Our regional plant protection service sends two-person crews to treat small plots that tractors cannot enter, at present with knapsack sprayers. We intend to buy, by public tender, an eight-rotor, battery-powered crop-spraying drone.

1. We need 100 a year. It is a middle-priced machine. Bids are also judged on upkeep: our depots must be able to replace a damaged arm, leg or piece of spray gear with hand tools.
2. It carries 10 litres (10 kg) of spray and empties the tank within 7 minutes.
3. It treats a strip at least 3 m wide from 1.5 m above the crop.
4. Starting full, it can hover for 9 minutes and land with a fifth of its charge left.
5. It runs on the packs that our depots already charge: 6-cell lithium, 22.2 V, 16 Ah, 195 x 77 x 67 mm, 1.95 kg each.
6. With batteries and an empty tank it weighs no more than 18 kg, so that two people can lift it.
7. It travels with propellers on in a trailer 2.4 x 2.4 m inside and 1.2 m high. Stowing and spreading the spray gear takes no tools.
8. All nozzles take the ISO 8169 tips that we stock: flange 15 mm, nose 12 mm, 8 mm across flats. A changed tip must spray in the same direction as before.
9. It works with a full tank in wind up to 6 m/s. If one rotor stops, it must stay level long enough to land.
10. The full machine takes 2.5 times its weight in flight and on landing without damage.
11. It lives with rain, crop chemicals and a daily rinse.
12. The crew can cut all power by hand and see that it is cut. They can also shut the liquid in the tank before they open anything below it.

# The design

**Lift, current and time**

I start with a guess of 16 kg without liquid, so 26 kg or 255 N at take-off. Each of the eight rotors then carries 32 N in hover. The trailer limits the diameter. With the motors on an 825 mm radius, neighbours stand 2 x 825 x sin 22.5° = 631 mm apart, and 559 mm (22 inch) propellers leave 72 mm between tips. A 24 inch propeller would leave only 22 mm. Over the discs the machine measures 2.08 m each way, so the arms can be fixed. Folding arms would add eight joints in the main load path to save room that I don't need.

Pushing 32 N through a 0.245 m² disc takes 233 W in theory and about 410 W from the battery at 57% overall efficiency. That makes 3.3 kW for eight. One depot pack holds 22.2 x 16 = 355 Wh, or 6.5 minutes to empty, which is too little. Two in parallel would have to deliver 149 A; in series they give 44.4 V and only 74 A, so I put them in series. Four fifths of 16 Ah at 74 A lasts 10.4 minutes.

The motor is a bought 6215 outrunner, driven directly. At 3,600 rpm hover asks about 0.93 N m of its rated 1.0 N m, which is a thin margin on a guessed weight, and asks for a larger motor if the windings overheat. Its peak is 1.7 N m, and 58 N of thrust. All eight give 464 N, 1.8 times the loaded weight.

With one rotor dead, the other seven can still balance lift, tilt and yaw: 49 N on the two rotors square to it, 43 N on its two neighbours, 30 N opposite and 21 N on the last two. The 49 N needs about 1.4 N m, above the rating but below the peak. Whether it lasts to the ground has to be worked out from the motor's overload time. So that a blown fuse stops only one rotor, none is shared: each rotor has its own 40 A fuse on the distribution board.

**A hub of two sheets**

The arms are 30 x 0.8 mm tubes in 7075. Full thrust bends one with 58 N x 0.61 m = 35 N m at the outer clamp, or 68 MPa, and about three times that beside a dowel hole. Yield is near 500 MPa. The outer clamp has a hole only in the tube's top, since thrust stretches the underside. Carbon tube would save some 60 g an arm, half a kilogram in all. I accept that weight for a tube that any depot can saw, and drill in a jig.

Two 2.5 mm phenolic laminate plates, 40 mm apart, hold the arms in split clamps at radii of 115 and 215 mm. Clamps that held by grip alone would depend on bolt tension, which laminate loses as it creeps. Instead, three 4 mm dowels an arm tie tube, clamp and plate together, and the plates take the moment as push and pull: 35 N m over 42.5 mm is 830 N at most. The M3 bolts then need only 0.5 N m.

The packs lie on a deck above the hub, and the tank hangs below it between the legs. The liquid then stays near the middle and runs down to the pump.

**Getting the spray out past the propellers**

Nozzles under the motors would be simplest, but they reach only 0.76 m to each side. A boom puts the outer tips at 1.21 m and the inner ones at 0.71 m. It lies midway between two arms. A boom in one piece would have to swing up through the 72 mm gap between two propellers. I give it a knee, so that the outer half folds under them first; then the inner half goes up and the outer half is set leaning in over the hub. Stowed like this, the machine is 1.07 m high.

Root and knee are a fork and tongue on an M5 bolt, with nylon washers set to 6 N m of friction. The boom's weight asks 0.4 kg x 9.81 x 0.5 m = 2 N m. A two-link stay carries the spread boom in tension, and a stop screw holds its middle joint 3.5° short of straight, so it always folds the right way.

Four 110° tips of 0.4 l/min pass 1.6 l/min at 3 bar, and 10 litres last 6.3 minutes. A bought 12 V diaphragm pump gives 2.5 l/min and its bypass takes the rest. At each nozzle the tip sits by its flats in a slot in the hand nut. The nut stops on a shoulder, so the fan comes back in line with the boom. Small in-line nozzles on the knee forks would be lighter, but they are bought as complete units and don't take the depots' tips. So the inner nozzles share the outer ones' clamp, tip and hand nut, on a body with a second hose socket. They hang 115 mm short of the knee, which folds upward, away from them.

**Legs and tank**

Two bent hoops of 18 x 1.5 mm 6061 tube carry skids on a 561 mm track. I design for 3 g, which puts 191 N on each leg on average and some 210 N on the spout's side, where the packs sit. Over the 155 mm from foot to clamp that is about 110 MPa in the hoop, before any sideways scrub, and about 330 MPa beside its dowel hole, where 6061-T6 yields near 275. Unless the cross rods, left out here, relieve it enough, the hoop needs a thicker wall. Tee clamps join the tubes. Most are placed by a spring pin; the skid's tees hold by grip alone.

The tank is rotationally moulded HDPE, because 100 a year would not pay for a blow mould. It hangs on four welded bosses, each on a cone beside a side wall. At 3 g a boss on the spout's side, which carries a little more than the others, takes about 87 N.

**How the pieces are made**

At this volume I avoid tooling, the tank's mould apart. Plates are routed. Clamps, forks and motor mounts are milled from 6061, so each has its bores open to a cutter from few sides. Straight tubes are sawn, and their cross holes drilled in jigs that set every angle. Stays and motor covers are laser-cut flat. The hatch lid and pack cradle are sintered PA12. Motors, controllers, pump, valves, connectors and all electronics but the distribution board are bought.

**Leads and hoses**

Mains of 8 mm outside diameter run from two inlets, one keyed round and one square, to the board between the plates. Each arm carries its power pair and signal lead inside, to a controller in the motor mount. Three 6 mm drains in the mount's cover let rinse water out. Each pack's two leads turn back side by side, to keep their field small in the level axes of the compass on the mast; the rest is compensated from the currents that the speed controllers report. Black 6 mm hoses follow the booms, with a loop under each knee.

**Building and mending**

The landing gear is built first, with the pump on its cross rods. The hub is closed round eight finished arms and lowered onto the hoops. The tank slides in from the spout's side, and a driver reaches its four screws through holes in both plates. Then come board, electronics, booms and packs, with the propellers last. The board lifts out through a 166 mm hatch, but the battery deck covers that hatch and has to come off first. Changing an arm means opening the hub, with hand tools.

**Against the needs**

1. Volume and upkeep: met, since arms, hoops and boom halves come off with hand tools. A boom tube is bonded into its hinge pieces, so it is changed together with them. On the inner half the clamps of stay and nozzle are caught between those pieces, and are changed with it too. Price: not costed.
2. Emptying time: 6.3 minutes of the 7 with 3 bar at the tips. They need at least 2.4 bar, so the losses after the pump have to be worked out. The tank should hold about 11 litres; to be confirmed by filling.
3. Strip of 3 m: to be tested. The tips span 2.42 m and the fans reach well beyond, but downwash will shape the edges.
4. Hover: 10.4 minutes by calculation; to be tested.
5. Packs: two of them fit, but with 0.6 mm of play in length, so the cradle must be lengthened, and its screws moved outward, to suit their real spread. Their 15C limit is 240 A, just what the motors draw at full peak, so the flight controller must cap it.
6. Mass: about 16 kg by my list, within 18 kg; to be weighed. My own budget of 14 kg is missed; carbon tubes would win back only part of the difference, so other pieces must get lighter too.
7. Trailer: met, 2.08 x 2.08 m and 1.07 m high, folded by hand.
8. Tips: met. All four nozzles take the stocked tips, and the 12.4 x 8.2 mm slot in the hand nut sets their direction.
9. Wind and a lost rotor: to be tested.
10. Loads of 2.5 g: open in the hoops, the rest to be tested. I expect a touchdown above about 1 m/s to bend the hoops or skids; the buyer has to say what speed they must survive.
11. Rain and rinsing: to be tested. The motors have only bearing shields, varnish and a closed bell top. Shields don't keep water out: the bearings must be sealed, stainless ones. Crop chemicals: hoses, seals and pump have to be checked against the buyer's list.
12. Isolation: met. The two small cell monitors stay live on their packs' balance leads until the crew unplugs these by hand, as for charging. Pulling the red link on top of the packs cuts off everything else, and a ball valve under the tank shuts off the liquid.

There is no level sensor or flow meter, so the crew has to time the tank.

design.py (build123d, millimetres) builds the pieces and their assembly, and ends with product, the parts list, where each made piece names the folder of its shop programs. Its other words: bodies: what moves as one, the first standing still; joins: how the copies of a body hold; joints: a tree, each at 0 in the pose drawn; stops: copies that meet at the end of a range; loops: pins that close a linkage; cables: drawn only; order: each copy with the way it comes from, and how far; show: about six seconds of the product at work; carries: the load of its use; yearly: how many are made in a year; spec: the ratings, loads, sizes and flows of such a product; drives: what moves each axis; tools: tool points with their payload; balances: it walks, flies, swims or balances. Part 1 of 4:

FILE: design.py
"""Eight-rotor crop sprayer, 10 litre class, with a folding boom. The nose (red motor mounts) points to +y."""

import math

from build123d import *


# ---- Standard sizes ----
PITCH = {3: 0.5, 4: 0.7, 5: 0.8, 6: 1}  # ISO metric coarse
CLEAR = {3: 3.4, 4: 4.5, 5: 5.5}  # ISO 273 clearance holes
LEAD = 0.5  # lead-in chamfer of bores and spigots
RUN_OUT = 2  # tap drill below a blind thread
PLATE = 2.5
SLIT = 1.5  # saw cut of a pinch clamp
SPLIT = 0.8  # closing gap between two clamp halves
SLIDE, SEAT_PLAY = 0.15, 0.2  # clearance of a pinch clamp on a tube that slides through it, and of a socket on a tube's end
DOWEL_D, DOWEL_L, SHORT_DOWEL_L, DOWEL_HOLE = 4, 10, 6, 4.1  # ISO 2338, pressed into a split clamp; its hole in tube and plate
PIN_D, PIN_WALL = 3, 0.6  # ISO 8752 spring pins, which place and clock the pinch clamps
PIPE_D, PIPE_PITCH, PIPE_MALE, PIPE_DEEP = 16.66, 1.337, 9, 9.5  # G3/8

# ---- Rotor layout ----
ROTOR_R = 825
ARM_Z = 680
ARM_COUNT = 8
ARM_ANGLES = [360 / ARM_COUNT * (k + 0.5) for k in range(ARM_COUNT)]
NOSE_ARMS = (1, 2)
ARM_D, ARM_WALL = 30, 0.8
ARM_ROOT_R = 103

# ---- Hub ----
HUB_GAP = 40
HUB_R, HUB_LOBE, HUB_WAIST_R, HUB_WAIST, HUB_CORNER = 232, 72, 214, 56, 10
FLOOR_Z, ROOF_Z = ARM_Z - HUB_GAP / 2, ARM_Z + HUB_GAP / 2
UNDER_Z, TOP_Z = FLOOR_Z - PLATE, ROOF_Z + PLATE
HATCH_D, KEY_HOLE, INLET_HOLE = 166, 11, 16.2  # opening over the board and its plugs, way for the tank's screws, battery inlets
LID_R, LID_PLAY, LID_PILOT, LID_WALL, LID_H, LID_CROWN, LID_NOTCH = 88, 0.4, 2, 1, 7.5, 3, (14, 3.5)  # over the hatch, under the deck
LID_SCREW_X, LID_EAR_W, LID_EAR_T = 92, 26, 3
WINDOW_R, WINDOW_L, WINDOW_W = 168, 62, 30  # windows in the lower plate
WINDOW_ANGLES = [*ARM_ANGLES[:6], ARM_ANGLES[7], 0, 90, 180]  # none over the receiver
CLAMP_RADII = (115, 215)
CLAMP_W, CLAMP_T, CLAMP_BOLTS = 44, 8, 37
CLAMP_BOLT, LEG_BOLT, TERMINAL_SCREW = (3, 55, 9, 0.8), (4, 10, 12, 1), (6, 10, 12, 1.5)  # thread, length, and the captive washer's diameter and thickness
SPACER_R, SPACER_D, SPACER_THREAD = 200, 7, 9
LEG_CLAMP_X, LEG_CLAMP_W, LEG_CLAMP_T, LEG_CLAMP_BOLTS = 125, 36, 11, 26
GROMMET_HOLE, GROMMET_BORE, GROMMET_D, GROMMET_LIP = 16, 12, 20, 2  # the plugs pass through
GROMMETS = [(68, 68), (-68, 68), (0, -150)]  # pump, altimeter and receiver leads

# ---- Motor mount, about the motor's axis at the height of the arm ----
MOUNT_D, MOUNT_BOTTOM, MOUNT_TOP, MOUNT_WALL, MOUNT_ROOF = 72, -18, 10, 1.5, 2.5
MOUNT_FILLET = 6.5
COLLAR_D, COLLAR_END, COLLAR_ROOT = 34, -68, -38
EAR_W, EAR_Z, EAR_SCREW_X, EAR_SCREW_Z, EAR_SEAT = 14, -25, -59, -19.5, 6  # pinch ear under the collar
SEAT_D = 6.5  # spot face for an M3 head
ARM_SEAT_X, ARM_PIN_X, WIRE_WAY, WIRE_WAY_Z, WIRE_WAY_L = -41, -51, 20, -3.5, 10
SAW_D, SAW_X, SAW_Z = 63, -77, -20  # the slitting saw's last place
COVER_T = 1.5
COVER_SCREW_R, COVER_SCREW_ANGLES, COVER_BOSS_D, COVER_THREAD = 31, (0, 120, 240), 9, 7
WEEP_D, WEEP_ANGLES = 6, (60, 180, 300)  # drains in the cover, between its screws
PHASE_X, PHASE_SLOT, PHASE_WINDOW, SHAFT_RELIEF = -24, (23, 9), (18, 5), 12  # the plug passes the mount's slot, its leads the motor's window
PHASE_PLUG, PHASE_SOCKET, PHASE_STEP, PHASE_D = (12, 20, 7.5), 6, 6, 2.5  # MR60
ESC_SIZE, ESC_X, ESC_LEAD_Z = (30, 38, 11), -12, -10

# ---- 6215 outrunner and 22 x 7 propeller, from the motor's foot ----
MOTOR_D, MOTOR_H, MOTOR_SEAT_Z = 72, 31, 33
MOTOR_PCD, MOTOR_THREAD = 32, 6.5  # 4 x M4
STATOR_D, STATOR_H, STATOR_Z, STATOR_BORE, SLOTS, POLES = 62, 15, 8, 22, 24, 28
SHAFT_D, BEARING_D, BEARING_W, BEARING_ZS = 8, 16, 5, (2, 20)  # 688 bearings
PROP_D, PROP_HUB_D, PROP_HUB_H, PROP_PCD = 559, 28, 8, 20
BLADE = [(11, 15, 0, 7), (40, 28, 15, 6), (75, 46, 21, 5), (115, 52, 15, 4.2), (170, 45, 11, 3.2), (230, 33, 8, 2.4), (265, 22, 7, 1.6), (PROP_D / 2, 10, 6, 1)]  # radius, chord, angle, thickness
AEROFOIL = [(-0.5, -0.2), (-0.2, 0.25), (0.15, 0.5), (0.4, 0.3), (0.5, -0.1), (0.4, -0.4), (0.15, -0.5), (-0.2, -0.45), (-0.5, -0.4)]  # in chords and thicknesses
PROP_ANGLES = (40, 35, 10, 65, 35, -25, 30, 15)
CAP_D, CAP_T, CAP_BOSS_D, CAP_H, CAP_PILOT = 30, 3, 13, 7, 3

# ---- Landing gear ----
LEG_D, LEG_WALL, SKID_WALL, LEG_BEND_R = 18, 1.5, 1, 45
HOOP_Y, HOOP_Z, KNEE_X, KNEE_Z = 128, 639, 204, 595
SHOULDER_ANGLE, LEG_LEAN = 40, 7.5
SKID_L = 650
SLEEVE_D, SLEEVE_L, SLEEVE_Y = 30, 140, 235
SLEEVE_WALL = (SLEEVE_D - LEG_D + 0.5) / 2  # tight on the skid
SKID_Z = SLEEVE_D / 2
BAR_D, BAR_WALL, LOW_BAR_Z, HIGH_BAR_Z, ROD_Y = 12, 1, 160, 497, 85
TEE_WALL = 3
SKID_SEAT_PLAY = 0.4  # the skid tee's socket is wider, so that its one screw also closes on the skid, which has no pin
PLUG_GRIP = 0.5  # oversize of the soft tube plugs and bushes over their ribs

# ---- Tank: a faceted core, grown by TANK_ROUND on all sides ----
TANK_TOP, TANK_ROUND, TANK_WALL, TANK_Y = 575, 25, 2.5, 25
TANK_CORE = [(0, 280, 280), (30, 274, 274), (85, 44, 44)]  # depth below the parting, width, length
SPOUT_CORE = [(0, 68, -322), (50, 52, -150)]  # depth, width, front
SPOUT_BACK = -60  # far enough in for the spout to drain into the sump
RIDGE_CORE, RIDGE_H = (60, 256), 7  # stiffens the top
FILLER_Y, FILLER_D, FILLER_PITCH, FILLER_H, FILLER_HOLE = -304, 60, 2, 20, 54
FILLER_SEAT_D, FILLER_SEAT_ROUND, FILLER_SEAT_Z = 78, 6, TANK_TOP + 3
DRAIN_D, DRAIN_PITCH, DRAIN_H, DRAIN_HOLE = 32, 2, 18, 26
NECK_FLANGE, NECK_FLANGE_T = 3, 2  # spin-weld flange
TANK_PARTING = TANK_TOP - TANK_ROUND
SUMP_Z = TANK_PARTING - TANK_CORE[-1][0] - TANK_ROUND
FILLER_CAP_D, FILLER_CAP_H, FILLER_CAP_T = 73, 20, 3
VENT_PCD, VENT_HOLE, VENT_STEM, VENT_D = 10, 1.5, 3, 16  # umbrella valve in the cap
OUTLET_DROP, VALVE_L, VALVE_FLATS, VALVE_BALL, VALVE_STEM, VALVE_NECK, VALVE_HANDLE = 14, 43, 21, 11.2, 5, 17, (24, 5.5, 10)  # shut-off valve under the sump
STRAINER_D, STRAINER_L, SCREEN_D = 26, 34, 14
BOSS_Y, BOSS_D, BOSS_H, BOSS_FLANGE_D, BOSS_THREAD = 100, 14, 11, 30, 9  # spin-weld bosses that carry the tank
TURRET_D, TURRET_FLARE, TURRET_ROUND, TURRET_FOOT = 42, 16, 6, TANK_PARTING + 6  # cones under the bosses lead their load into the side walls
HANGER_H, HANGER_END = 14, 6

# ---- Pump, from the top of its plate ----
CLIP_X, CLIP_SCREW, CLIP_BAND, CLIP_LINER, CLIP_W = 34, 13.5, 0.8, 1.5, 12
CLIP_RISE = BAR_D / 2 + CLIP_LINER + CLIP_BAND
PUMP_PLATE_W, PUMP_PLATE_L, PUMP_PLATE_WAIST = 88, 216, (62, 56)
PUMP_Z = LOW_BAR_Z + CLIP_RISE + PLATE
PUMP_AXIS, PUMP_D, PUMP_HEAD_W = 36, 58, 64
PUMP_YS = (-150, -118, -68, 18, 62)  # switch, head, motor, end cap, end
PUMP_SWITCH, PUMP_SWITCH_Z = (46, 30), -8
PUMP_COVER_D, PUMP_COVER_T, PUMP_SCREW_SINK = 60, 12, 3
BYPASS_D, BYPASS_L, BYPASS_Z = 12, 8, 17
PUMP_FEET, PUMP_FOOT_H = (72, 90), 8
PUMP_PORT_Y, PUMP_PORT_X, PUMP_HEAD_SCREWS, PUMP_HEAD_THREAD = -95, 42, 36, 9
BRANCH_X, BRANCH_STEP, BRANCH_L = -55, 12, 24
PUMP_WINDOW, PUMP_WINDOW_Y = (40, 48), 68
SUCTION_D, SUCTION_BORE, BARB_D, BARB_CONE, BARB_L = 12, 8, 9.2, 6, 18
SUCTION_BEND_R, SUCTION_DROP, SUCTION_REACH = 36, 45, 104
HOSE_CLIP_W, HOSE_CLIP_T, HOSE_CLIP_BITE = 6, 0.8, 0.3
RADAR_SIZE = (50, 60, 16)

# ---- Boom ----
BOOM_D, BOOM_WALL, INNER_L, OUTER_L = 14, 1, 535, 412
BOOM_RISE = {1: 9, -1: 13}
DROOP = 4
ROOT_TILT, ROOT_OFFSET, ROOT_SCREW = 13, 26, 37
HINGE_W, HINGE_L, HINGE_THROAT, FORK_GAP, PIVOT_D = 20, 43, 13, 14, 5.1  # the cheeks are thin enough to close on the washers
HEEL_H = 7
SOCKET_D, SOCKET_FLOOR, CROSS_SCREW, BOOM_HOLE = BOOM_D + SEAT_PLAY, 17, 32, 3.2  # bonded seat
FRICTION_T, FRICTION_D, WASHER_T, WAVE_T = 1.2, 15, 1, 0.5
FOLD = 180 - 2 * math.degrees(math.atan(HINGE_W / 2 / HINGE_THROAT))  # the tongue meets the fork
STAY_AT, UPPER_STAY_L, LOWER_STAY_L, STAY_W, STAY_T, STAY_EYE, STAY_TOP_EYE = 342, 240, 260, 10, 3, 15, 22
STAY_BOSS, STAY_CLAMP_T, STAY_EAR, STAY_PINCH, STAY_TAIL = 17, 12, 17, 11.5, 22
STAY_TOP_HOLE, STAY_PIN_HOLE, SHOULDER_L = 14, 4.1, 6
BUSH_BORE, BUSH_FLANGE_D, BUSH_FLANGE_T = 12.13, 20, 1  # flanged polymer bush 12 x 14 x 4 as sold; pressed into H7, its bore closes to 12 E10
LOWER_STAY_Y = STAY_BOSS + FRICTION_T
UPPER_STAY_Y = LOWER_STAY_Y + STAY_T + FRICTION_T
WAVE_GAP = SHOULDER_L - FRICTION_T - STAY_T - WASHER_T  # 0.8 for the wave washer, so that the shoulder always seats
RING_D, RING_W, RING_BORE, RING_PLAY = 20, 8, 12.2, 0.2
NOZZLE_IN, NOZZLE_D, NOZZLE_PORT_Z, NOZZLE_THREAD_Z, NOZZLE_END_Z = 20, 28, -40, -49, -59
NOZZLE_THREAD, NOZZLE_PITCH = 18, 1.5  # M18 x 1.5 nozzle cap
TIP_FLANGE_D, TIP_FLANGE_T, TIP_D, TIP_FLATS, TIP_L = 15, 2, 12, 8, 11  # ISO 8169 spray tip
SEAL_BORE, SEAL_T, SEAL_GAP = 6, 2.5, 2  # the tip's seal, squeezed by a fifth when the disc meets the body's shoulder
DISC_D, DISC_T, DISC_HUB_D, DISC_H, DISC_FLOOR = 54, 2, 24, 17, 3
DISC_SLOT, DISC_RELIEF_D, DISC_RELIEF = (TIP_D + 0.4, TIP_FLATS + 0.2, 2), 18.5, 3  # the slot takes the tip by its flats
INNER_NOZZLE_AT = 420  # from the root's pivot: short of the knee, with room for the hose's loop
HOSE_D = 6

# ---- Packs and electronics ----
PACK_SIZE, PACK_X, PACK_Y, PACK_ROUND = (77, 195, 67), 42, -45, 5
POST_H, POST_D, POST_FLATS = 20, 6, 5.5
DECK_Z, DECK_W, DECK_L = TOP_Z + POST_H, 170, 220
DECK_POSTS = [(x, PACK_Y + y) for x in (-72, 72) for y in (-103, 103)]
DECK_WINDOW, PAD_W, PAD_L, PAD_T = (46, 130), 132, 170, 3
CRADLE_H, CRADLE_WALL, CRADLE_FOOT, CRADLE_W, RIB_WALL, PACK_PLAY, GUSSET_XS = 15, 1.8, 2.5, 156, 1.2, 0.3, (22, 64)  # a lip at each end of the packs and a rib between them
PACK_Z = DECK_Z + PLATE + PAD_T
PACK_TOP = PACK_Z + PACK_SIZE[2]
STRAP_YS, STRAP_W, STRAP_T = (-66, 30), 16, 1.5
LINK_AT, LINK_L, BULLET_D = (50, -18), 56, 16
LINK_CLIP_X, LINK_CLIP_W, LINK_CLIP_T, LINK_CLIP_MOUTH = -13, 12, 1.4, 14.8
LINK_Z = PACK_TOP + LINK_CLIP_T + BULLET_D / 2
MONITOR_SIZE = (62, 28, 14)
INLET_R, INLET_ANGLES, INLET_D, INLET_PITCH, INLET_THREAD, INLET_FLANGE, INLET_PLUG_H, INLET_LUG_Z = 180, (225, 315), 16, 1.5, 10, 2.5, 32, 682
CONTACT_D, CONTACT_L, ROUND_NOSE, SQUARE_NOSE = 8, 13, 12, 11
BOARD_LIFT, BOARD_T, BOARD_R, BOARD_POST_R, BOARD_HOLE = 6, 2, 62, 58, 3.2
BOARD_Z = FLOOR_Z + BOARD_LIFT
BOARD_TOP = BOARD_Z + BOARD_T
OUTLET_R, OUTLET_L, OUTLET_W, OUTLET_H, OUTLET_PINS, PLUG_L = 48, 17, 15.5, 8.2, 7.2, 14  # XT60
TERMINAL_R, TERMINAL_W, TERMINAL_H, TERMINAL_THREAD, LUG_T, LUG_L, LUG_D = 55, 13, 10, 8.5, 2, 26, 8.4
BOOT_H, BOOT_WALL, BOOT_GRIP = 21, 1, 0.3
AUX_R, AUX_L, AUX_H, PUMP_OUTLET_ANGLE, CONTROL_OUTLET_ANGLE = 50, 18, 6, 45, 135
OUTLET_PIN_R, OUTLET_PIN_HOLE, TERMINAL_PINS, TERMINAL_PIN_D, TERMINAL_PIN_HOLE = 50, 2.7, 2.54, 1.6, 1.5  # the makers' pin patterns
AUX_PIN_R, PUMP_PINS, PUMP_PIN_HOLE = 51, 5, 1.9  # XT30
TRAY_Z, TRAY_R, TRAY_BITE, TRAY_BITE_R, TAPE_T = BOARD_TOP + POST_H, 70, 22, 66, 2
PILOT_SIZE, PORT_STEP, PORT_Z, SIGNAL_PLUG = (44, 68, 15), 10, 6, (8, 8.5, 4.2)  # JST GH plugs, half of their length in the case
PILOT_Z = TRAY_Z + PLATE + TAPE_T
MAST_Y, MAST_D, MAST_WALL, MAST_L, MAST_SOCKET = 150, 8, 1, 175, 14
FOOT_D, FOOT_T, FOOT_H, FOOT_PCD, MAST_BOSS_D, MAST_BORE = 32, 6, 22, 23, 16, 8.2
DISH_D, DISH_T, DISH_H, GPS_D, GPS_H = 44, 2, 18, 62, 14
MAST_Z = TOP_Z + FOOT_H - MAST_SOCKET
DISH_Z = MAST_Z + MAST_L - MAST_SOCKET + DISH_H
RADIO_AT, RADIO_SIZE = (-42, 142), (44, 30, 14)
RECEIVER_AT, RECEIVER_SIZE, AERIAL_L = (62, -172), (26, 36, 12), 205
TIE_W, TIE_T = 3.6, 1
INNER_TIES, OUTER_TIES, ROD_TIE_X, LEG_TIE_ZS = (240, 305), (130, 290), 190, (260, 420)
MAST_TIE_ZS = (TOP_Z + 55, DISH_Z - 55)
MAIN_D, LEAD_D, THIN_LEAD_D = 8, 4.5, 3  # battery leads; pump and altimeter leads; those of antenna, radios and monitors

ON = (Align.CENTER, Align.CENTER, Align.MIN)
UNDER = (Align.CENTER, Align.CENTER, Align.MAX)
X, Y, Z = Vector(1, 0, 0), Vector(0, 1, 0), Vector(0, 0, 1)
SIDES = (1, -1)


# ---- Places worked out from the sizes ----
def polar(radius, angle, z=0):
    return Vector(radius * math.cos(math.radians(angle)), radius * math.sin(math.radians(angle)), z)


def facing(origin, way):
    """The place at origin whose z points that way."""
    return Location(Plane(origin, z_dir=way))


def leg_x(z):
    return KNEE_X + (KNEE_Z - z) * math.tan(math.radians(LEG_LEAN))


def leg_up(side):
    return Vector(-side * math.sin(math.radians(LEG_LEAN)), 0, math.cos(math.radians(LEG_LEAN)))


def leg_out(side):
    return Vector(side * math.cos(math.radians(LEG_LEAN)), 0, math.sin(math.radians(LEG_LEAN)))


class Tee:
    """Sizes of a tee clamp: one tube passes through along y, placed by a pin; the other ends in a socket along z; one screw pinches both."""

    def __init__(self, through, socket, screw, depth, pinned=True, play=SEAT_PLAY):
        self.through, self.socket, self.screw, self.pinned = through + SLIDE, socket + play, screw, pinned
        self.width, self.length, self.boss = through + 2 * TEE_WALL, socket + 2 * TEE_WALL, socket + 2 * TEE_WALL - 1
        self.screw_z = through / 2 + screw + 0.5
        self.floor = through / 2 + 2 * screw + 1
        self.end = self.floor + depth


SKID_TEE, LEG_TEE, ROD_TEE, NOZZLE_TEE = Tee(LEG_D, LEG_D, 4, 24, pinned=False, play=SKID_SEAT_PLAY), Tee(LEG_D, BAR_D, 4, 15), Tee(BAR_D, BAR_D, 3, 15), Tee(BOOM_D, BAR_D, 3, 15)
LEG_END = Vector(leg_x(SKID_Z), 0, SKID_Z) + leg_up(1) * SKID_TEE.floor
SHOULDER_X = KNEE_X - (HOOP_Z - KNEE_Z) / math.tan(math.radians(SHOULDER_ANGLE))
HOOP_PATH = [(LEG_END.X, LEG_END.Z), (KNEE_X, KNEE_Z), (SHOULDER_X, HOOP_Z), (-SHOULDER_X, HOOP_Z), (-KNEE_X, KNEE_Z), (-LEG_END.X, LEG_END.Z)]
LEG_CLAMP_H = UNDER_Z - HOOP_Z
TURRET_TOP = HOOP_Z - HANGER_H - BOSS_H
ARM_L = ROTOR_R + ARM_SEAT_X - ARM_ROOT_R
SIDE_BAR_L = 2 * (HOOP_Y - LEG_TEE.floor)
CROSS_ROD_L = 2 * (leg_x(LOW_BAR_Z) - ROD_TEE.floor)
INNER_TUBE_L, OUTER_TUBE_L = INNER_L - 2 * SOCKET_FLOOR, OUTER_L - SOCKET_FLOOR
RING_YS = (UPPER_STAY_Y - BUSH_FLANGE_T - RING_PLAY - RING_W / 2, UPPER_STAY_Y + STAY_T + RING_PLAY + RING_W / 2)
BOOM_PIVOT = Vector(leg_x(LOW_BAR_Z), LOW_BAR_Z) + polar(ROOT_OFFSET, -ROOT_TILT)
STAY_TOP = Vector(leg_x(HIGH_BAR_Z), HIGH_BAR_Z)


def stay_angles(rise):
    """The angles of the upper and lower link above level, with the boom at that rise."""
    span = BOOM_PIVOT + polar(STAY_AT, rise) - STAY_TOP
    slope = math.degrees(math.atan2(span.Y, span.X))
    corner = lambda near, far: math.degrees(math.acos((near**2 + span.length**2 - far**2) / (2 * near * span.length)))
    return slope - corner(UPPER_STAY_L, LOWER_STAY_L), slope + corner(LOWER_STAY_L, UPPER_STAY_L)


STAY_BREAK = stay_angles(BOOM_RISE[1])[1] - stay_angles(BOOM_RISE[1])[0]
STOP_HEAD_D = 7
STAY_STOP = Vector(UPPER_STAY_L, 0) + polar(STAY_TAIL, STAY_BREAK) + polar((STAY_W + STOP_HEAD_D) / 2, STAY_BREAK - 90)
CLAMP_HOLES = [polar(r, a) + polar(s * CLAMP_BOLTS / 2, a + 90) for a in ARM_ANGLES for r in CLAMP_RADII for s in SIDES]
SPACER_HOLES = [polar(SPACER_R, a - ARM_ANGLES[0]) for a in ARM_ANGLES]
LID_HOLES = [X * s * LID_SCREW_X for s in SIDES]  # over two more spacers, which stiffen the hatch's rim
LEG_CLAMP_HOLES = [Vector(s * LEG_CLAMP_X, h * HOOP_Y + b * LEG_CLAMP_BOLTS / 2) for h in SIDES for s in SIDES for b in SIDES]
BOARD_HOLES = [polar(BOARD_POST_R, 90 * k) for k in range(4)]
FOOT_HOLES = [polar(FOOT_PCD / 2, 90 + 120 * k) for k in range(3)]
INLET_HOLES = [polar(INLET_R, a) for a in INLET_ANGLES]
DOWEL_HOLES = [polar(r, a) for a in ARM_ANGLES for r in CLAMP_RADII]
MOTOR_HOLES = [polar(MOTOR_PCD / 2, 45 + 90 * k) for k in range(4)]
PROP_HOLES = [polar(PROP_PCD / 2, 45 + 90 * k) for k in range(4)]
COVER_HOLES = [polar(COVER_SCREW_R, a) for a in COVER_SCREW_ANGLES]
TANK_BOSSES = [Vector(s * LEG_CLAMP_X, h * BOSS_Y) for h in SIDES for s in SIDES]
HANGER_HOLES = [(BOSS_Y - HOOP_Y, CLEAR[5]), *[(s * LEG_CLAMP_BOLTS / 2, CLEAR[4]) for s in SIDES]]  # y and diameter
CLIP_HOLES = [Vector(s * CLIP_X, h * (ROD_Y + CLIP_SCREW)) for h in SIDES for s in SIDES]
PUMP_HEAD_HOLES = [Vector(s * PUMP_HEAD_SCREWS / 2, 0, PUMP_AXIS + h * PUMP_HEAD_SCREWS / 2) for h in SIDES for s in SIDES]
SWITCH_HOLES = [Vector(s * PUMP_HEAD_SCREWS / 2, 0, PUMP_AXIS + PUMP_SWITCH_Z) for s in SIDES]
PUMP_HOLES = [Vector(s * PUMP_FEET[0] / 2, h * PUMP_FEET[1] / 2) for h in SIDES for s in SIDES]
VALVE_Z = SUMP_Z - DRAIN_H - OUTLET_DROP + PIPE_MALE - VALVE_L / 2
STRAINER_Z = VALVE_Z - VALVE_L / 2
SUCTION_START, SUCTION_END = Vector(0, TANK_Y, STRAINER_Z - STRAINER_L - 1), Vector(PUMP_PORT_X + 1, PUMP_PORT_Y, PUMP_Z + PUMP_AXIS)
PORT_ROWS = [(-0.5, ("arm 8", "arm 1")), (-1.5, ("arm 2", "antenna", "radio", "arm 3")), (-2.5, ("altimeter", "control", "arm 4", "arm 5")), (-1, ("arm 6", "receiver", "arm 7"))]  # on each side, from +x round: first place, in steps, and leads
PORTS = {name: Rot(0, 0, 90 * side) * Pos(PILOT_SIZE[side % 2] / 2, PORT_STEP * (first + k), PORT_Z) for side, (first, names) in enumerate(PORT_ROWS) for k, name in enumerate(names)}


def tube_hole(d, z, out, hole, through=True):
    """A cross hole in a tube along z, through both walls or one: its mouth, the way this looks, its diameter and depth."""
    return Z * z + out * d / 2, out, hole, d + 2 if through else d / 4


# The arm's top is its -x. Its underside, which thrust stretches, has no hole at the outer clamp
ARM_HOLES = [*[tube_hole(ARM_D, r - ARM_ROOT_R, out, DOWEL_HOLE, through=False) for r, out in ((CLAMP_RADII[0], X), (CLAMP_RADII[0], -X), (CLAMP_RADII[1], -X))],
             tube_hole(ARM_D, ROTOR_R + ARM_PIN_X - ARM_ROOT_R, Y, PIN_D)]
HOOP_HOLES = [*[(Vector(s * LEG_CLAMP_X, 0, HOOP_Z + LEG_D / 2), Z, DOWEL_HOLE, LEG_D / 4) for s in SIDES],
              *[(Vector(s * leg_x(z), 0, z) + leg_out(s) * LEG_D / 2, leg_out(s), PIN_D, LEG_D + 2) for s in SIDES for z in (HIGH_BAR_Z, LOW_BAR_Z)]]
SIDE_BAR_HOLES = [tube_hole(BAR_D, SIDE_BAR_L / 2 + y, X, PIN_D) for y in RING_YS]
BOOM_BAR_HOLES = [tube_hole(BAR_D, SIDE_BAR_L / 2 + y, polar(1, tilt - 90), PIN_D) for y, tilt in ((-ROD_Y, 0), (0, ROOT_TILT), (ROD_Y, 0))]
INNER_HOLES = [*[tube_hole(BOOM_D, x - SOCKET_FLOOR, Y, BOOM_HOLE) for x in (CROSS_SCREW, INNER_L - CROSS_SCREW)], tube_hole(BOOM_D, STAY_AT - SOCKET_FLOOR, X, PIN_D),
               tube_hole(BOOM_D, INNER_NOZZLE_AT - SOCKET_FLOOR, Y, PIN_D)]
OUTER_HOLES = [INNER_HOLES[0], tube_hole(BOOM_D, OUTER_TUBE_L - NOZZLE_IN, Y, PIN_D)]

# Turned outlines, as (radius, z)
CAP_OUTLINE = [(0, 0), (CAP_D / 2, 0), (CAP_D / 2, CAP_T - LEAD), (CAP_D / 2 - LEAD, CAP_T), (CAP_BOSS_D / 2, CAP_T), (CAP_BOSS_D / 2, CAP_H - 1), (CAP_BOSS_D / 2 - 1, CAP_H), (0, CAP_H)]
FOOT_OUTLINE = [(0, 0), (FOOT_D / 2, 0), (FOOT_D / 2, FOOT_T - LEAD), (FOOT_D / 2 - LEAD, FOOT_T), (MAST_BOSS_D / 2 + 1, FOOT_T), (MAST_BOSS_D / 2, FOOT_T + 1),
                (MAST_BOSS_D / 2, FOOT_H - LEAD), (MAST_BOSS_D / 2 - LEAD, FOOT_H), (0, FOOT_H)]
DISH_OUTLINE = [(0, 0), (DISH_D / 2, 0), (DISH_D / 2, DISH_T), (MAST_BOSS_D / 2, DISH_T + 3), (MAST_BOSS_D / 2, DISH_H - LEAD), (MAST_BOSS_D / 2 - LEAD, DISH_H), (0, DISH_H)]
DISC_OUTLINE = [(0, -DISC_FLOOR), (DISC_D / 2, -DISC_FLOOR), (DISC_D / 2, DISC_T - DISC_FLOOR), (DISC_HUB_D / 2, DISC_T), (DISC_HUB_D / 2, DISC_H - DISC_FLOOR - LEAD),
                (DISC_HUB_D / 2 - LEAD, DISC_H - DISC_FLOOR), (0, DISC_H - DISC_FLOOR)]


# ---- Features that many pieces share ----
def bore(at, out, d, depth, lead=LEAD):
    """The room of a hole whose mouth lies at that point and looks along out, with a lead-in."""
    with BuildPart() as room:
        with Locations(facing(at, out)):
            Cylinder(d / 2, depth, align=UNDER)
            if lead:
                Cone(d / 2, d / 2 + lead, lead, align=UNDER)
    return room.part


def turned(outline):
    """A round solid about z from its (radius, z) outline."""
    with BuildPart() as body:
        with BuildSketch(Plane.XZ):
            Polygon(*outline, align=None)
        revolve(axis=Axis.Z)
    return body.part


def make_tube(d, wall, length, holes=()):
    with BuildPart() as tube:
        with BuildSketch():
            Circle(d / 2)
            Circle(d / 2 - wall, mode=Mode.SUBTRACT)
        extrude(amount=length)
        for hole in holes:
            add(bore(*hole, 0), mode=Mode.SUBTRACT)
    return tube.part


# ---- Hub ----
def hub_outline():
    with BuildSketch() as outline:
        corners = []
        for a in ARM_ANGLES:
            between = a + ARM_ANGLES[0]
            corners += [polar(HUB_R, a) + polar(s * HUB_LOBE / 2, a + 90) for s in (-1, 1)]
            corners += [polar(HUB_WAIST_R, between) + polar(s * HUB_WAIST / 2, between + 90) for s in (-1, 1)]
        Polygon(*corners, align=None)
        fillet(outline.vertices(), HUB_CORNER)
    return outline.sketch


def make_upper_plate():
    with BuildPart() as plate:
        with BuildSketch():
            add(hub_outline())
            Circle(HATCH_D / 2, mode=Mode.SUBTRACT)
            with Locations(*CLAMP_HOLES, *SPACER_HOLES, *LID_HOLES, *DECK_POSTS, *[p + Y * MAST_Y for p in FOOT_HOLES]):
                Circle(CLEAR[3] / 2, mode=Mode.SUBTRACT)
            with Locations(*DOWEL_HOLES):
                Circle(DOWEL_HOLE / 2, mode=Mode.SUBTRACT)
            with Locations(*INLET_HOLES):
                Circle(INLET_HOLE / 2, mode=Mode.SUBTRACT)
            with Locations(*TANK_BOSSES):
                Circle(KEY_HOLE / 2, mode=Mode.SUBTRACT)
        extrude(amount=PLATE)
    return plate.part


def make_lower_plate():
    with BuildPart() as plate:
        with BuildSketch():
            add(hub_outline())
            with Locations(*[Pos(polar(WINDOW_R if a in ARM_ANGLES else WINDOW_R - 15, a)) * Rot(0, 0, a) for a in WINDOW_ANGLES]):
                SlotOverall(WINDOW_L, WINDOW_W, mode=Mode.SUBTRACT)
            with Locations(*CLAMP_HOLES, *SPACER_HOLES, *LID_HOLES, *BOARD_HOLES):
                Circle(CLEAR[3] / 2, mode=Mode.SUBTRACT)
            with Locations(*LEG_CLAMP_HOLES):
                Circle(CLEAR[4] / 2, mode=Mode.SUBTRACT)
            with Locations(*DOWEL_HOLES):
                Circle(DOWEL_HOLE / 2, mode=Mode.SUBTRACT)
            with Locations(*TANK_BOSSES):
                Circle(KEY_HOLE / 2, mode=Mode.SUBTRACT)
            with Locations(*GROMMETS):
                Circle(GROMMET_HOLE / 2, mode=Mode.SUBTRACT)
        extrude(amount=PLATE)
    return plate.part


def make_hatch_lid():
    """Crowned to shed water. Its flange and two ears lie on z = 0, its pilot stands in the hatch, and two leads pass a notch at +y."""
    wall, inside = HATCH_D / 2 - LID_PLAY, HATCH_D / 2 - LID_PLAY - LID_WALL
    with BuildPart() as lid:
        with BuildSketch():
            SlotOverall(2 * LID_SCREW_X + LID_EAR_W / 2, LID_EAR_W)
            Circle(inside, mode=Mode.SUBTRACT)
        extrude(amount=LID_EAR_T)
        add(turned([(0, LID_H + LID_CROWN - LID_WALL), (inside, LID_H - LID_WALL), (inside, -LID_PILOT), (wall - LEAD, -LID_PILOT), (wall, LEAD - LID_PILOT), (wall, 0), (LID_R, 0), (LID_R, LID_WALL),
                    (wall, 2 * LID_WALL), (wall, LID_H), (0, LID_H + LID_CROWN)]))
        with Locations(*LID_HOLES):
            Hole(CLEAR[3] / 2)
        with Locations((0, HATCH_D / 2, LID_NOTCH[1])):
            Box(LID_NOTCH[0], LID_NOTCH[0], LID_H, align=UNDER, mode=Mode.SUBTRACT)
    return lid.part


def clamp_outline(d, width, height, tail=0):
    with BuildSketch() as outline:
        with Locations((-tail / 2, -SPLIT / 2)):
            Rectangle(width + tail, height - SPLIT / 2, align=(Align.CENTER, Align.MAX))
        fillet(outline.vertices(), 1)
        Circle(d / 2, mode=Mode.SUBTRACT)
    return outline.sketch


def clamp_half(outline, d, thick, holes):
    """Half of a split clamp round a tube along x, its back toward -z. Holes run along z, as (y, diameter)."""
    with BuildPart() as half:
        with BuildSketch(Plane.YZ):
            add(outline)
        extrude(amount=thick / 2, both=True)
        add([bore((s * thick / 2, 0, 0), X * s, d, thick) for s in SIDES], mode=Mode.SUBTRACT)
        for y, hole in holes:
            with Locations((0, y)):
                Hole(hole / 2)
    return half.part


def make_arm_clamp():
    """Its dowel stands in the plate and in the arm."""
    return clamp_half(clamp_outline(ARM_D, CLAMP_W, HUB_GAP / 2), ARM_D, CLAMP_T, [(0, DOWEL_D), *[(s * CLAMP_BOLTS / 2, CLEAR[3]) for s in SIDES]])


def make_leg_clamp():
    """Saddle under the lower plate, tapped right through: the plate's screws come from above, the hanger's from below."""
    return clamp_half(clamp_outline(LEG_D, LEG_CLAMP_W, LEG_CLAMP_H), LEG_D, LEG_CLAMP_T, [(0, DOWEL_D), *[(s * LEG_CLAMP_BOLTS / 2, 4) for s in SIDES]])


def make_hub_spacer():
    with BuildPart() as spacer:
        Cylinder(SPACER_D / 2, HUB_GAP, align=ON)
        chamfer(spacer.edges().filter_by(GeomType.CIRCLE), LEAD)
        for at, out in (((0, 0, 0), -Z), ((0, 0, HUB_GAP), Z)):
            add(bore(at, out, 3, SPACER_THREAD, 0), mode=Mode.SUBTRACT)
            add(bore(at, out, 3 - PITCH[3], SPACER_THREAD + RUN_OUT, 0), mode=Mode.SUBTRACT)
    return spacer.part


def make_battery_deck():
    """Notched to the width of the packs where the straps pass."""
    notch = DECK_W / 2 - PACK_X - PACK_SIZE[0] / 2
    with BuildPart() as deck:
        with BuildSketch():
            with Locations((0, PACK_Y)):
                RectangleRounded(DECK_W, DECK_L, 8)
                with GridLocations(2 * PACK_X - 16, 0, 2, 1):
                    RectangleRounded(*DECK_WINDOW, 10, mode=Mode.SUBTRACT)
            with Locations(*[(s * DECK_W / 2, y) for s in SIDES for y in STRAP_YS]):
                RectangleRounded(2 * notch, STRAP_W + 8, 3.5, mode=Mode.SUBTRACT)
            with Locations(*DECK_POSTS):
                Circle(CLEAR[3] / 2, mode=Mode.SUBTRACT)
        extrude(amount=PLATE)
    return deck.part


def make_grip_pad():
    with BuildPart() as pad:
        with BuildSketch():
            RectangleRounded(PAD_W, PAD_L, 6)
            with GridLocations(2 * PACK_X - 16, 0, 2, 1):
                RectangleRounded(*DECK_WINDOW, 10, mode=Mode.SUBTRACT)
        extrude(amount=PAD_T)
    return pad.part


def make_pack_cradle():
    """Its feet lie on the deck, on z = 0, under the deck's screws; its hollow rib lies on the pad."""
    stop, rib, foot = PACK_SIZE[1] / 2 + PACK_PLAY, 2 * (PACK_X - PACK_PLAY) - PACK_SIZE[0], DECK_L / 2 - 1
    with BuildPart() as cradle:
        with Locations((0, stop)):
            Box(CRADLE_W, CRADLE_WALL, CRADLE_H, align=(Align.CENTER, Align.MIN, Align.MIN))
            Box(CRADLE_W, foot - stop, CRADLE_FOOT, align=(Align.CENTER, Align.MIN, Align.MIN))
        with BuildSketch(*[Plane.YZ.offset(s * x) for x in GUSSET_XS for s in SIDES]):
            Polygon((stop + CRADLE_WALL, CRADLE_FOOT), (foot, CRADLE_FOOT), (stop + CRADLE_WALL, CRADLE_H), align=None)
        extrude(amount=CRADLE_WALL / 2, both=True)
        mirror(about=Plane.XZ)
        with Locations((0, 0, PAD_T)):
            Box(rib, 2 * stop, CRADLE_H - PAD_T, align=ON)
            Box(rib - 2 * RIB_WALL, 2 * stop, CRADLE_H - PAD_T - RIB_WALL, align=ON, mode=Mode.SUBTRACT)
        with Locations(*[(x, y - PACK_Y) for x, y in DECK_POSTS]):
            Hole(CLEAR[3] / 2)
    return cradle.part


def make_controller_tray():
    """Cut back over the terminals and the small plugs."""
    with BuildPart() as tray:
        with BuildSketch() as outline:
            RegularPolygon(TRAY_R, 4)
            fillet(outline.vertices(), 12)
            with PolarLocations(TRAY_BITE_R, 4, 45):
                Circle(TRAY_BITE, mode=Mode.SUBTRACT)
            with Locations(*BOARD_HOLES):
                Circle(CLEAR[3] / 2, mode=Mode.SUBTRACT)
        extrude(amount=PLATE)
    return tray.part


def board_corners():
    """An octagon with a side toward each arm."""
    return [polar(BOARD_R / math.cos(math.pi / ARM_COUNT), a - ARM_ANGLES[0]) for a in ARM_ANGLES]


def make_power_board():
    with BuildPart() as board:
        with BuildSketch():
            Polygon(*board_corners(), align=None)
            with Locations(*BOARD_HOLES):
                Circle(BOARD_HOLE / 2, mode=Mode.SUBTRACT)
            with PolarLocations(OUTLET_PIN_R, ARM_COUNT, ARM_ANGLES[0]), GridLocations(0, OUTLET_PINS, 1, 2):
                Circle(OUTLET_PIN_HOLE / 2, mode=Mode.SUBTRACT)
            with Locations(*[Rot(0, 0, a) * Pos(TERMINAL_R, 0) for a in INLET_ANGLES]), GridLocations(TERMINAL_PINS, TERMINAL_PINS, 5, 5):
                Circle(TERMINAL_PIN_HOLE / 2, mode=Mode.SUBTRACT)
            with PolarLocations(AUX_PIN_R, 1, PUMP_OUTLET_ANGLE), GridLocations(0, PUMP_PINS, 1, 2):
                Circle(PUMP_PIN_HOLE / 2, mode=Mode.SUBTRACT)
        extrude(amount=BOARD_T)
    return board.part


def make_mast_foot():
    boss = MAST_BOSS_D / 2
    with BuildPart() as foot:
        add(turned(FOOT_OUTLINE))
        add(bore((0, 0, FOOT_H), Z, MAST_BORE, MAST_SOCKET), mode=Mode.SUBTRACT)
        add(bore((boss, 0, FOOT_H - MAST_SOCKET / 2), X, 3, boss, 0), mode=Mode.SUBTRACT)
        with Locations(*FOOT_HOLES):
            Hole(3 / 2)
    return foot.part


def make_antenna_seat():
    """Its flat face lies on z = 0, the socket opens upward."""
    boss = MAST_BOSS_D / 2
    with BuildPart() as seat:
        add(turned(DISH_OUTLINE))
        add(bore((0, 0, DISH_H), Z, MAST_BORE, MAST_SOCKET), mode=Mode.SUBTRACT)
        add(bore((boss, 0, DISH_H - MAST_SOCKET / 2), X, 3, boss, 0), mode=Mode.SUBTRACT)
    return seat.part


def make_mast():
    return make_tube(MAST_D, MAST_WALL, MAST_L)


# ---- Arms ----
def make_arm_tube():
    return make_tube(ARM_D, ARM_WALL, ARM_L, ARM_HOLES)


def make_arm_bush():
    """Guards the wires from the arm's sawn end, which lies on z = 0."""
    r, seat, inside = ARM_D / 2, ARM_D / 2 - ARM_WALL + PLUG_GRIP / 2, ARM_D / 2 - ARM_WALL - 1.5
    return turned([(inside, 1), (inside + 1, 2), (r, 2), (r, 0), (seat, 0), (seat, LEAD - 8), (seat - LEAD, -8), (inside, -8)])


def mount_outline():
    with BuildSketch() as outline:
        Circle(MOUNT_D / 2)
        Rectangle(-COLLAR_END, COLLAR_D, align=(Align.MAX, Align.CENTER))
        fillet(outline.vertices().filter_by_position(Axis.X, COLLAR_ROOT, -1), MOUNT_FILLET)
    return outline.sketch


def mount_bay():
    """The room for the speed controller, with a boss for each cover screw."""
    with BuildSketch() as bay:
        Circle(MOUNT_D / 2 - MOUNT_WALL)
        with Locations(*COVER_HOLES):
            Circle(COVER_BOSS_D / 2, mode=Mode.SUBTRACT)
        fillet(bay.vertices(), MOUNT_FILLET)
    return bay.sketch


def collar_outline():
    """The ring round the arm, drawn out below into the pinch ear."""
    ring, corner = COLLAR_D / 2, Vector(EAR_W / 2, EAR_Z)
    touch = polar(ring, math.degrees(math.atan2(corner.Y, corner.X) + math.acos(ring / corner.length)))
    with BuildSketch() as outline:
        with BuildLine():
            ThreePointArc(touch, (0, ring), (-touch.X, touch.Y))
            Polyline((-touch.X, touch.Y), (-corner.X, corner.Y), corner, touch)
        make_face()
    return outline.sketch


def make_motor_mount():
    ring, ear = COLLAR_D / 2, (EAR_SCREW_X, 0, EAR_SCREW_Z)
    with BuildPart() as mount:
        with BuildSketch(Plane.XY.offset(MOUNT_BOTTOM)):
            add(mount_outline())
        extrude(amount=MOUNT_TOP - MOUNT_BOTTOM)
        split(bisect_by=Plane.YZ.offset(COLLAR_ROOT))
        with BuildSketch(Plane.YZ.offset(COLLAR_END)):
            add(collar_outline())
        extrude(amount=COLLAR_ROOT - COLLAR_END)
        with BuildSketch(Plane.XY.offset(MOUNT_BOTTOM)):
            add(mount_bay())
        extrude(amount=MOUNT_TOP - MOUNT_ROOF - MOUNT_BOTTOM, mode=Mode.SUBTRACT)
        # Socket for the 30 mm arm, the pin that sets the motor upright, and the way for the wires
        add(bore((COLLAR_END, 0, 0), -X, ARM_D + SLIDE, ARM_SEAT_X - COLLAR_END), mode=Mode.SUBTRACT)
        add(bore((ARM_PIN_X, ring, 0), Y, PIN_D, COLLAR_D, 0), mode=Mode.SUBTRACT)
        add(bore((ARM_SEAT_X, 0, WIRE_WAY_Z), -X, WIRE_WAY, WIRE_WAY_L, 0), mode=Mode.SUBTRACT)
        # Motor face: 4 x M4 on a 32 mm circle, shaft relief and phase leads
        with BuildSketch(Plane.XY.offset(MOUNT_TOP)):
            Circle(SHAFT_RELIEF / 2)
            with Locations(*MOTOR_HOLES):
                Circle(CLEAR[4] / 2)
            with Locations((PHASE_X, 0)):
                SlotOverall(*PHASE_SLOT, rotation=90)
        extrude(amount=-MOUNT_ROOF, mode=Mode.SUBTRACT)
        for p in COVER_HOLES:
            add(bore(p + Z * MOUNT_BOTTOM, -Z, 3, COVER_THREAD, 0), mode=Mode.SUBTRACT)
            add(bore(p + Z * MOUNT_BOTTOM, -Z, 3 - PITCH[3], COVER_THREAD + RUN_OUT, 0), mode=Mode.SUBTRACT)
        # Pinch screw and saw cut
        add(bore(Y * ring + ear, Y, SEAT_D, ring - EAR_SEAT, 0), mode=Mode.SUBTRACT)
        add(bore(Y * ring + ear, Y, CLEAR[3], ring, 0), mode=Mode.SUBTRACT)
        add(bore(ear, Y, 3, ring, 0), mode=Mode.SUBTRACT)
        add(bore((SAW_X, SLIT / 2, SAW_Z), Y, SAW_D, SLIT, 0), mode=Mode.SUBTRACT)
    return mount.part


def make_mount_cover():
    """It is also the speed controller's heat sink, and lets rain and rinse water out of the bay below the motor's plug."""
    with BuildPart() as cover:
        with BuildSketch():
            Circle(MOUNT_D / 2)
            with Locations(*COVER_HOLES):
                Circle(CLEAR[3] / 2, mode=Mode.SUBTRACT)
            with Locations(*[polar(COVER_SCREW_R, a) for a in WEEP_ANGLES]):
                Circle(WEEP_D / 2, mode=Mode.SUBTRACT)
        extrude(amount=COVER_T)
    return cover.part


def make_propeller_cap():
    with BuildPart() as cap:
        add(turned(CAP_OUTLINE))
        add(bore((0, 0, 0), -Z, SHAFT_D, CAP_PILOT), mode=Mode.SUBTRACT)
        with Locations(*PROP_HOLES):
            Hole(CLEAR[3] / 2)
    return cap.part


def make_motor_base():
    tube, seat, top = STATOR_BORE / 2, BEARING_D / 2, BEARING_ZS[1] + BEARING_W
    hub, low = MOTOR_PCD / 2 + 4.5, BEARING_ZS[0] + BEARING_W
    with BuildPart() as base:
        add(turned([(seat, 0), (MOTOR_D / 2 - 2, 0), (MOTOR_D / 2 - 1, 1), (MOTOR_D / 2 - 1, 3), (hub, 3), (hub, MOTOR_THREAD), (tube + 1, MOTOR_THREAD), (tube + 1, STATOR_Z), (tube, STATOR_Z),
                    (tube, top), (seat, top), (seat, BEARING_ZS[1]), (seat - 1, BEARING_ZS[1]), (seat - 1, low), (seat, low)]))
        with Locations(*MOTOR_HOLES):
            Hole(4 / 2)
        with BuildSketch():
            with Locations((PHASE_X, 0)):
                SlotOverall(*PHASE_WINDOW, rotation=90)
        extrude(amount=MOTOR_THREAD, mode=Mode.SUBTRACT)
    return base.part


def make_motor_stator():
    """Laminations with 24 wound teeth."""
    yoke, tip = STATOR_BORE / 2 + 5, STATOR_D / 2
    with BuildPart() as stator:
        with BuildSketch(Plane.XY.offset(STATOR_Z)):
            Circle(yoke)
            with PolarLocations(0, SLOTS):
                Polygon((yoke - 1, -1.4), (tip - 2.5, -3), (tip - 0.2, -3.2), (tip - 0.2, 3.2), (tip - 2.5, 3), (yoke - 1, 1.4), align=None)
            Circle(STATOR_BORE / 2, mode=Mode.SUBTRACT)
        extrude(amount=STATOR_H)
    return stator.part


def make_motor_bearing():
    """688 ZZ: two rings with a shield sunk between them."""
    a, b, w = SHAFT_D / 2, BEARING_D / 2, BEARING_W
    return turned([(a, 0), (a + 1.3, 0), (a + 1.3, 0.4), (b - 1.2, 0.4), (b - 1.2, 0), (b, 0), (b, w), (b - 1.2, w), (b - 1.2, w - 0.4), (a + 1.3, w - 0.4), (a + 1.3, w), (a, w)])


def make_motor_bell():
    """Bell, magnets, shaft with its retaining collar, and propeller seat."""
    r, shaft, roof = MOTOR_D / 2, SHAFT_D / 2 - 0.02, MOTOR_H - 4
    low, high, spigot = BEARING_ZS[0] - 0.05, BEARING_ZS[1] + BEARING_W, MOTOR_SEAT_Z + PROP_HUB_H + CAP_PILOT - 1
    with BuildPart() as bell:
        add(turned([(0, 0.4), (shaft + 1.2, 0.4), (shaft + 1.2, low), (shaft, low), (shaft, high), (shaft + 1.2, high), (shaft + 1.2, roof), (r - 2, roof), (r - 2, 4), (r, 4), (r, roof + 0.5), (r - 2.5, MOTOR_H - 1),
                    (CAP_D / 2, MOTOR_H), (CAP_D / 2, MOTOR_SEAT_Z), (shaft, MOTOR_SEAT_Z), (shaft, spigot - LEAD), (shaft - LEAD, spigot), (0, spigot)]))
        with BuildSketch(Plane.XY.offset(STATOR_Z)):
            with PolarLocations(STATOR_D / 2 + 2, POLES):
                Rectangle(3, 5.6)
        extrude(amount=STATOR_H)
        with Locations(*[p + Z * MOTOR_SEAT_Z for p in PROP_HOLES]):
            Cylinder(3 / 2, MOTOR_SEAT_Z - roof, align=UNDER, mode=Mode.SUBTRACT)
    return bell.part


def make_propeller(hand):
    """Hand 1 lifts when it turns anticlockwise seen from above, hand -1 clockwise."""
    with BuildPart() as blade:
        for radius, chord, angle, thick in BLADE:
            with BuildSketch(Plane((radius, 0, PROP_HUB_H / 2), Y, X).rotated((hand * angle, 0, 0))):
                with BuildLine():
                    outline = Spline(*[(hand * u * chord, v * thick) for u, v in AEROFOIL])
                    Line(outline @ 1, outline @ 0)
                make_face()
        loft()
    with BuildPart() as propeller:
        Cylinder(PROP_HUB_D / 2, PROP_HUB_H, align=ON)
        with PolarLocations(0, 2):
            add(blade.part)
        Hole(SHAFT_D / 2)
        with Locations(*PROP_HOLES):
            Hole(3.2 / 2)
    return propeller.part


def keyed_plug(length, width, height):
    """Along x from the origin, with two corners cut off as its key."""
    with BuildPart() as plug:
        Box(length, width, height, align=(Align.MIN, Align.CENTER, Align.CENTER))
        chamfer(plug.edges().filter_by(Axis.X).group_by(Axis.Y)[0], 0.3 * height)
    return plug.part


def make_phase_plug():
    """On the motor's three leads. Its nose, at -x, goes into the speed controller."""
    length, width, height = PHASE_PLUG
    with BuildPart() as plug:
        add(keyed_plug(*PHASE_PLUG))
        with Locations((-PHASE_SOCKET, 0, 0)):
            add(keyed_plug(PHASE_SOCKET, width - 2, height - 2))
    return plug.part


def make_speed_controller():
    """Potted, with its input leads at -x and the socket for the motor at +x."""
    with BuildPart() as controller:
        Box(*ESC_SIZE, align=ON)
        fillet(controller.edges().filter_by(Axis.Z), 3)
        with Locations((ESC_SIZE[0] / 2, 0, ESC_SIZE[2] / 2)):
            add(make_phase_plug(), mode=Mode.SUBTRACT)
    return controller.part


# ---- Landing gear ----
def make_leg_hoop():
    with BuildPart() as hoop:
        with BuildLine(Plane.XZ) as path:
            FilletPolyline(*HOOP_PATH, radius=LEG_BEND_R)
        with BuildSketch(Plane(LEG_END, Y, leg_up(1))):
            Circle(LEG_D / 2)
            Circle(LEG_D / 2 - LEG_WALL, mode=Mode.SUBTRACT)
        sweep(path=path.line)
        add([bore(*hole, 0) for hole in HOOP_HOLES], mode=Mode.SUBTRACT)
    return hoop.part


def tee_outline(tee, top):
    with BuildSketch() as outline:
        Circle(tee.width / 2)
        Rectangle(tee.width, top, align=(Align.CENTER, Align.MIN))
    return outline.sketch

def tee_clamp(tee):
    with BuildPart() as clamp:
        with BuildSketch(Plane.XZ):
            add(tee_outline(tee, tee.floor))
        extrude(amount=tee.length / 2, both=True)
        with Locations((0, 0, tee.floor)):
            Cylinder(tee.boss / 2, tee.end - tee.floor, align=ON)
        add([bore(Y * s * tee.length / 2, Y * s, tee.through, tee.length) for s in SIDES], mode=Mode.SUBTRACT)
        add(bore((0, 0, tee.end), Z, tee.socket, tee.end - tee.floor), mode=Mode.SUBTRACT)
        add(bore((tee.width / 2, 0, tee.screw_z), X, CLEAR[tee.screw], tee.width / 2, 0), mode=Mode.SUBTRACT)
        add(bore((0, 0, tee.screw_z), X, tee.screw, tee.width / 2, 0), mode=Mode.SUBTRACT)
        if tee.pinned:
            add(bore((tee.width / 2, 0, 0), X, PIN_D, tee.width, 0), mode=Mode.SUBTRACT)
        Box(SLIT, tee.length, tee.end, align=ON, mode=Mode.SUBTRACT)
    return clamp.part


def make_skid_tee():
    return tee_clamp(SKID_TEE)


def make_leg_tee():
    return tee_clamp(LEG_TEE)


def make_rod_tee():
    return tee_clamp(ROD_TEE)


def make_skid():
    return make_tube(LEG_D, SKID_WALL, SKID_L)


def make_skid_sleeve():
    return make_tube(SLEEVE_D, SLEEVE_WALL, SLEEVE_L)


def make_side_bar():
    """The upper bar, on which the stay swings."""
    return make_tube(BAR_D, BAR_WALL, SIDE_BAR_L, SIDE_BAR_HOLES)


def make_boom_bar():
    """The lower bar. Its top is its -y; the middle hole sets the root fork's tilt."""
    return make_tube(BAR_D, BAR_WALL, SIDE_BAR_L, BOOM_BAR_HOLES)


def make_cross_rod():
    return make_tube(BAR_D, BAR_WALL, CROSS_ROD_L)


def make_tube_plug(d, wall):
    """The tube's end lies on z = 0."""
    with BuildPart() as plug:
        Cylinder(d / 2, 4, align=ON)
        fillet(plug.edges().group_by(Axis.Z)[-1], 3)
        Cylinder(d / 2 - wall + PLUG_GRIP / 2, 11, align=UNDER)
        chamfer(plug.edges().group_by(Axis.Z)[0], LEAD)
        Cylinder(d / 2 - wall - 1.5, 11, align=UNDER, mode=Mode.SUBTRACT)
    return plug.part


# ---- Tank and pump ----
def tank_form(inset):
    """The tank's closed outside; with an inset, the room behind a wall of that thickness."""
    with BuildPart() as body:
        for depth, width, length in TANK_CORE:
            with BuildSketch(Plane.XY.offset(TANK_PARTING - depth)):
                with Locations((0, TANK_Y)):
                    Rectangle(width, length)
        loft(ruled=True)
        offset(amount=TANK_ROUND - inset)
    with BuildPart() as spout:
        for depth, width, front in SPOUT_CORE:
            with BuildSketch(Plane.XY.offset(TANK_PARTING - depth)):
                with Locations((0, front)):
                    Rectangle(width, SPOUT_BACK - front, align=(Align.CENTER, Align.MIN))
        loft(ruled=True)
        offset(amount=TANK_ROUND - inset)
    with BuildPart() as ridge:
        with Locations((0, TANK_Y, TANK_PARTING + RIDGE_H)):
            Box(*RIDGE_CORE, RIDGE_H, align=UNDER)
        offset(amount=TANK_ROUND - inset)
    with BuildPart() as seat:
        with Locations((0, FILLER_Y, TANK_PARTING - 2)):
            Cylinder(FILLER_SEAT_D / 2 - inset, FILLER_SEAT_Z - TANK_PARTING + 2 - inset, align=ON)
        fillet(seat.edges().group_by(Axis.Z)[-1], FILLER_SEAT_ROUND - inset)
    with BuildPart() as turret:
        height, top, flare = TURRET_TOP - inset - TURRET_FOOT, TURRET_D / 2 - inset * math.tan(math.radians(45 - TURRET_FLARE / 2)), math.tan(math.radians(TURRET_FLARE))
        Cone(top + height * flare, top, height, align=ON)
        fillet(turret.edges().group_by(Axis.Z)[-1], TURRET_ROUND - inset)
    with BuildPart() as form:
        add([body.part, spout.part, ridge.part, seat.part])
        with Locations(*[p + Z * TURRET_FOOT for p in TANK_BOSSES]):
            add(turret.part)
    return form.part


def make_tank():
    with BuildPart() as tank:
        add(tank_form(0))
        add(tank_form(TANK_WALL), mode=Mode.SUBTRACT)
        add(bore((0, FILLER_Y, FILLER_SEAT_Z), Z, FILLER_HOLE, 2 * TANK_WALL, 0), mode=Mode.SUBTRACT)
        add(bore((0, TANK_Y, SUMP_Z), -Z, DRAIN_HOLE, 2 * TANK_WALL, 0), mode=Mode.SUBTRACT)
    return tank.part


def hanger_outline():
    return clamp_outline(LEG_D, LEG_CLAMP_W, HANGER_H, tail=HOOP_Y - BOSS_Y + HANGER_END - LEG_CLAMP_W / 2)


def make_tank_hanger():
    """The cap of a leg clamp; the tank hangs from its tail at -y."""
    return clamp_half(hanger_outline(), LEG_D, LEG_CLAMP_T, HANGER_HOLES)


def make_tank_boss():
    """Spin-weld boss with a blind insert: its flange, on z = 0, spreads the load over the tank's unbroken wall."""
    r, flange, floor = BOSS_D / 2, BOSS_FLANGE_D / 2, BOSS_H - BOSS_THREAD
    return turned([(0, 0), (flange, 0), (flange, NECK_FLANGE_T), (r, 2 * NECK_FLANGE_T), (r, BOSS_H), (2.5, BOSS_H), (2.5, floor), (0, floor)])


def make_tank_neck(d, height, hole):
    """Spin-weld fitting: its flange lies on z = 0, its pilot in the tank's hole."""
    r, pilot = d / 2, hole / 2 - 0.2
    return turned([(pilot - 2, -TANK_WALL), (pilot, -TANK_WALL), (pilot, 0), (r + NECK_FLANGE, 0), (r + NECK_FLANGE, NECK_FLANGE_T), (r, NECK_FLANGE_T), (r, height), (pilot - 2, height)])


def make_filler_cap():
    """The neck's rim lies on z = 0. Four vent holes stand round the stem of its valve."""
    with BuildPart() as cap:
        with Locations((0, 0, FILLER_CAP_T)):
            Cylinder(FILLER_CAP_D / 2, FILLER_CAP_H, align=UNDER)
        fillet(cap.edges().group_by(Axis.Z)[-1], 2.5)
        with PolarLocations(FILLER_CAP_D / 2 + 0.8, 18):
            Cylinder(2, 2 * FILLER_CAP_H, mode=Mode.SUBTRACT)
        Cylinder(FILLER_D / 2, FILLER_CAP_H, align=UNDER, mode=Mode.SUBTRACT)
        Hole(VENT_STEM / 2)
        with PolarLocations(VENT_PCD / 2, 4):
            Hole(VENT_HOLE / 2)
    return cap.part


def make_vent_valve():
    """A rubber umbrella under the vent holes: it lets air in, and the liquid presses it shut."""
    stem, rim, top = VENT_STEM / 2, VENT_D / 2, FILLER_CAP_T
    return turned([(0, -2), (stem, -2), (rim, -0.6), (rim, 0), (stem, 0), (stem, top), (stem + 0.7, top), (stem - 0.5, top + 1.5), (0, top + 1.5)])


def make_tank_outlet():
    """The drain's rim lies on z = 0: a screw cap with a coarse strainer above and a G3/8 port below."""
    r, port, way, floor = DRAIN_D / 2, PIPE_D / 2, SUCTION_BORE / 2, PIPE_DEEP - OUTLET_DROP
    with BuildPart() as outlet:
        add(turned([(port, -OUTLET_DROP), (port + 3, -OUTLET_DROP), (port + 3, -3), (r + 3, -3), (r + 3, 14), (r, 14), (r, 0), (8, 0), (8, 30), (0, 30), (0, 29), (7, 29), (7, 0), (way, -2), (way, floor), (port, floor)]))
        with Locations((0, 0, 16)):
            with PolarLocations(7.5, 8):
                Box(3, 1, 24, mode=Mode.SUBTRACT)
    return outlet.part


def make_tank_valve():
    """G3/8 ball valve about its ball: the male end at +z, the stem along x."""
    end = VALVE_L / 2
    with BuildPart() as valve:
        with BuildSketch(Plane.XY.offset(-end)):
            RegularPolygon(VALVE_FLATS / 2, 6, major_radius=False, rotation=30)
        extrude(amount=VALVE_L - PIPE_MALE)
        Cylinder(PIPE_D / 2, end, align=ON)
        with Locations(facing((0, 0, 0), X)):
            Cylinder(VALVE_STEM, VALVE_NECK, align=ON)
            Cylinder(VALVE_STEM / 2 + 0.05, VALVE_NECK, align=ON, mode=Mode.SUBTRACT)
        Sphere(VALVE_BALL / 2 + 0.1, mode=Mode.SUBTRACT)
        Hole(SUCTION_BORE / 2)
        add(bore(-Z * end, -Z, PIPE_D, PIPE_DEEP, 0), mode=Mode.SUBTRACT)
    return valve.part


def make_valve_handle():
    """Ball, stem and T handle, open."""
    length, width, height = VALVE_HANDLE
    with BuildPart() as handle:
        Sphere(VALVE_BALL / 2)
        with Locations(facing((0, 0, 0), X)):
            Cylinder(VALVE_STEM / 2, VALVE_NECK + 1, align=ON)
        Hole(SUCTION_BORE / 2)
        with BuildSketch(Plane.YZ.offset(VALVE_NECK + 0.1)):
            Circle(VALVE_STEM)
            SlotOverall(length, width, rotation=90)
        extrude(amount=height)
    return handle.part
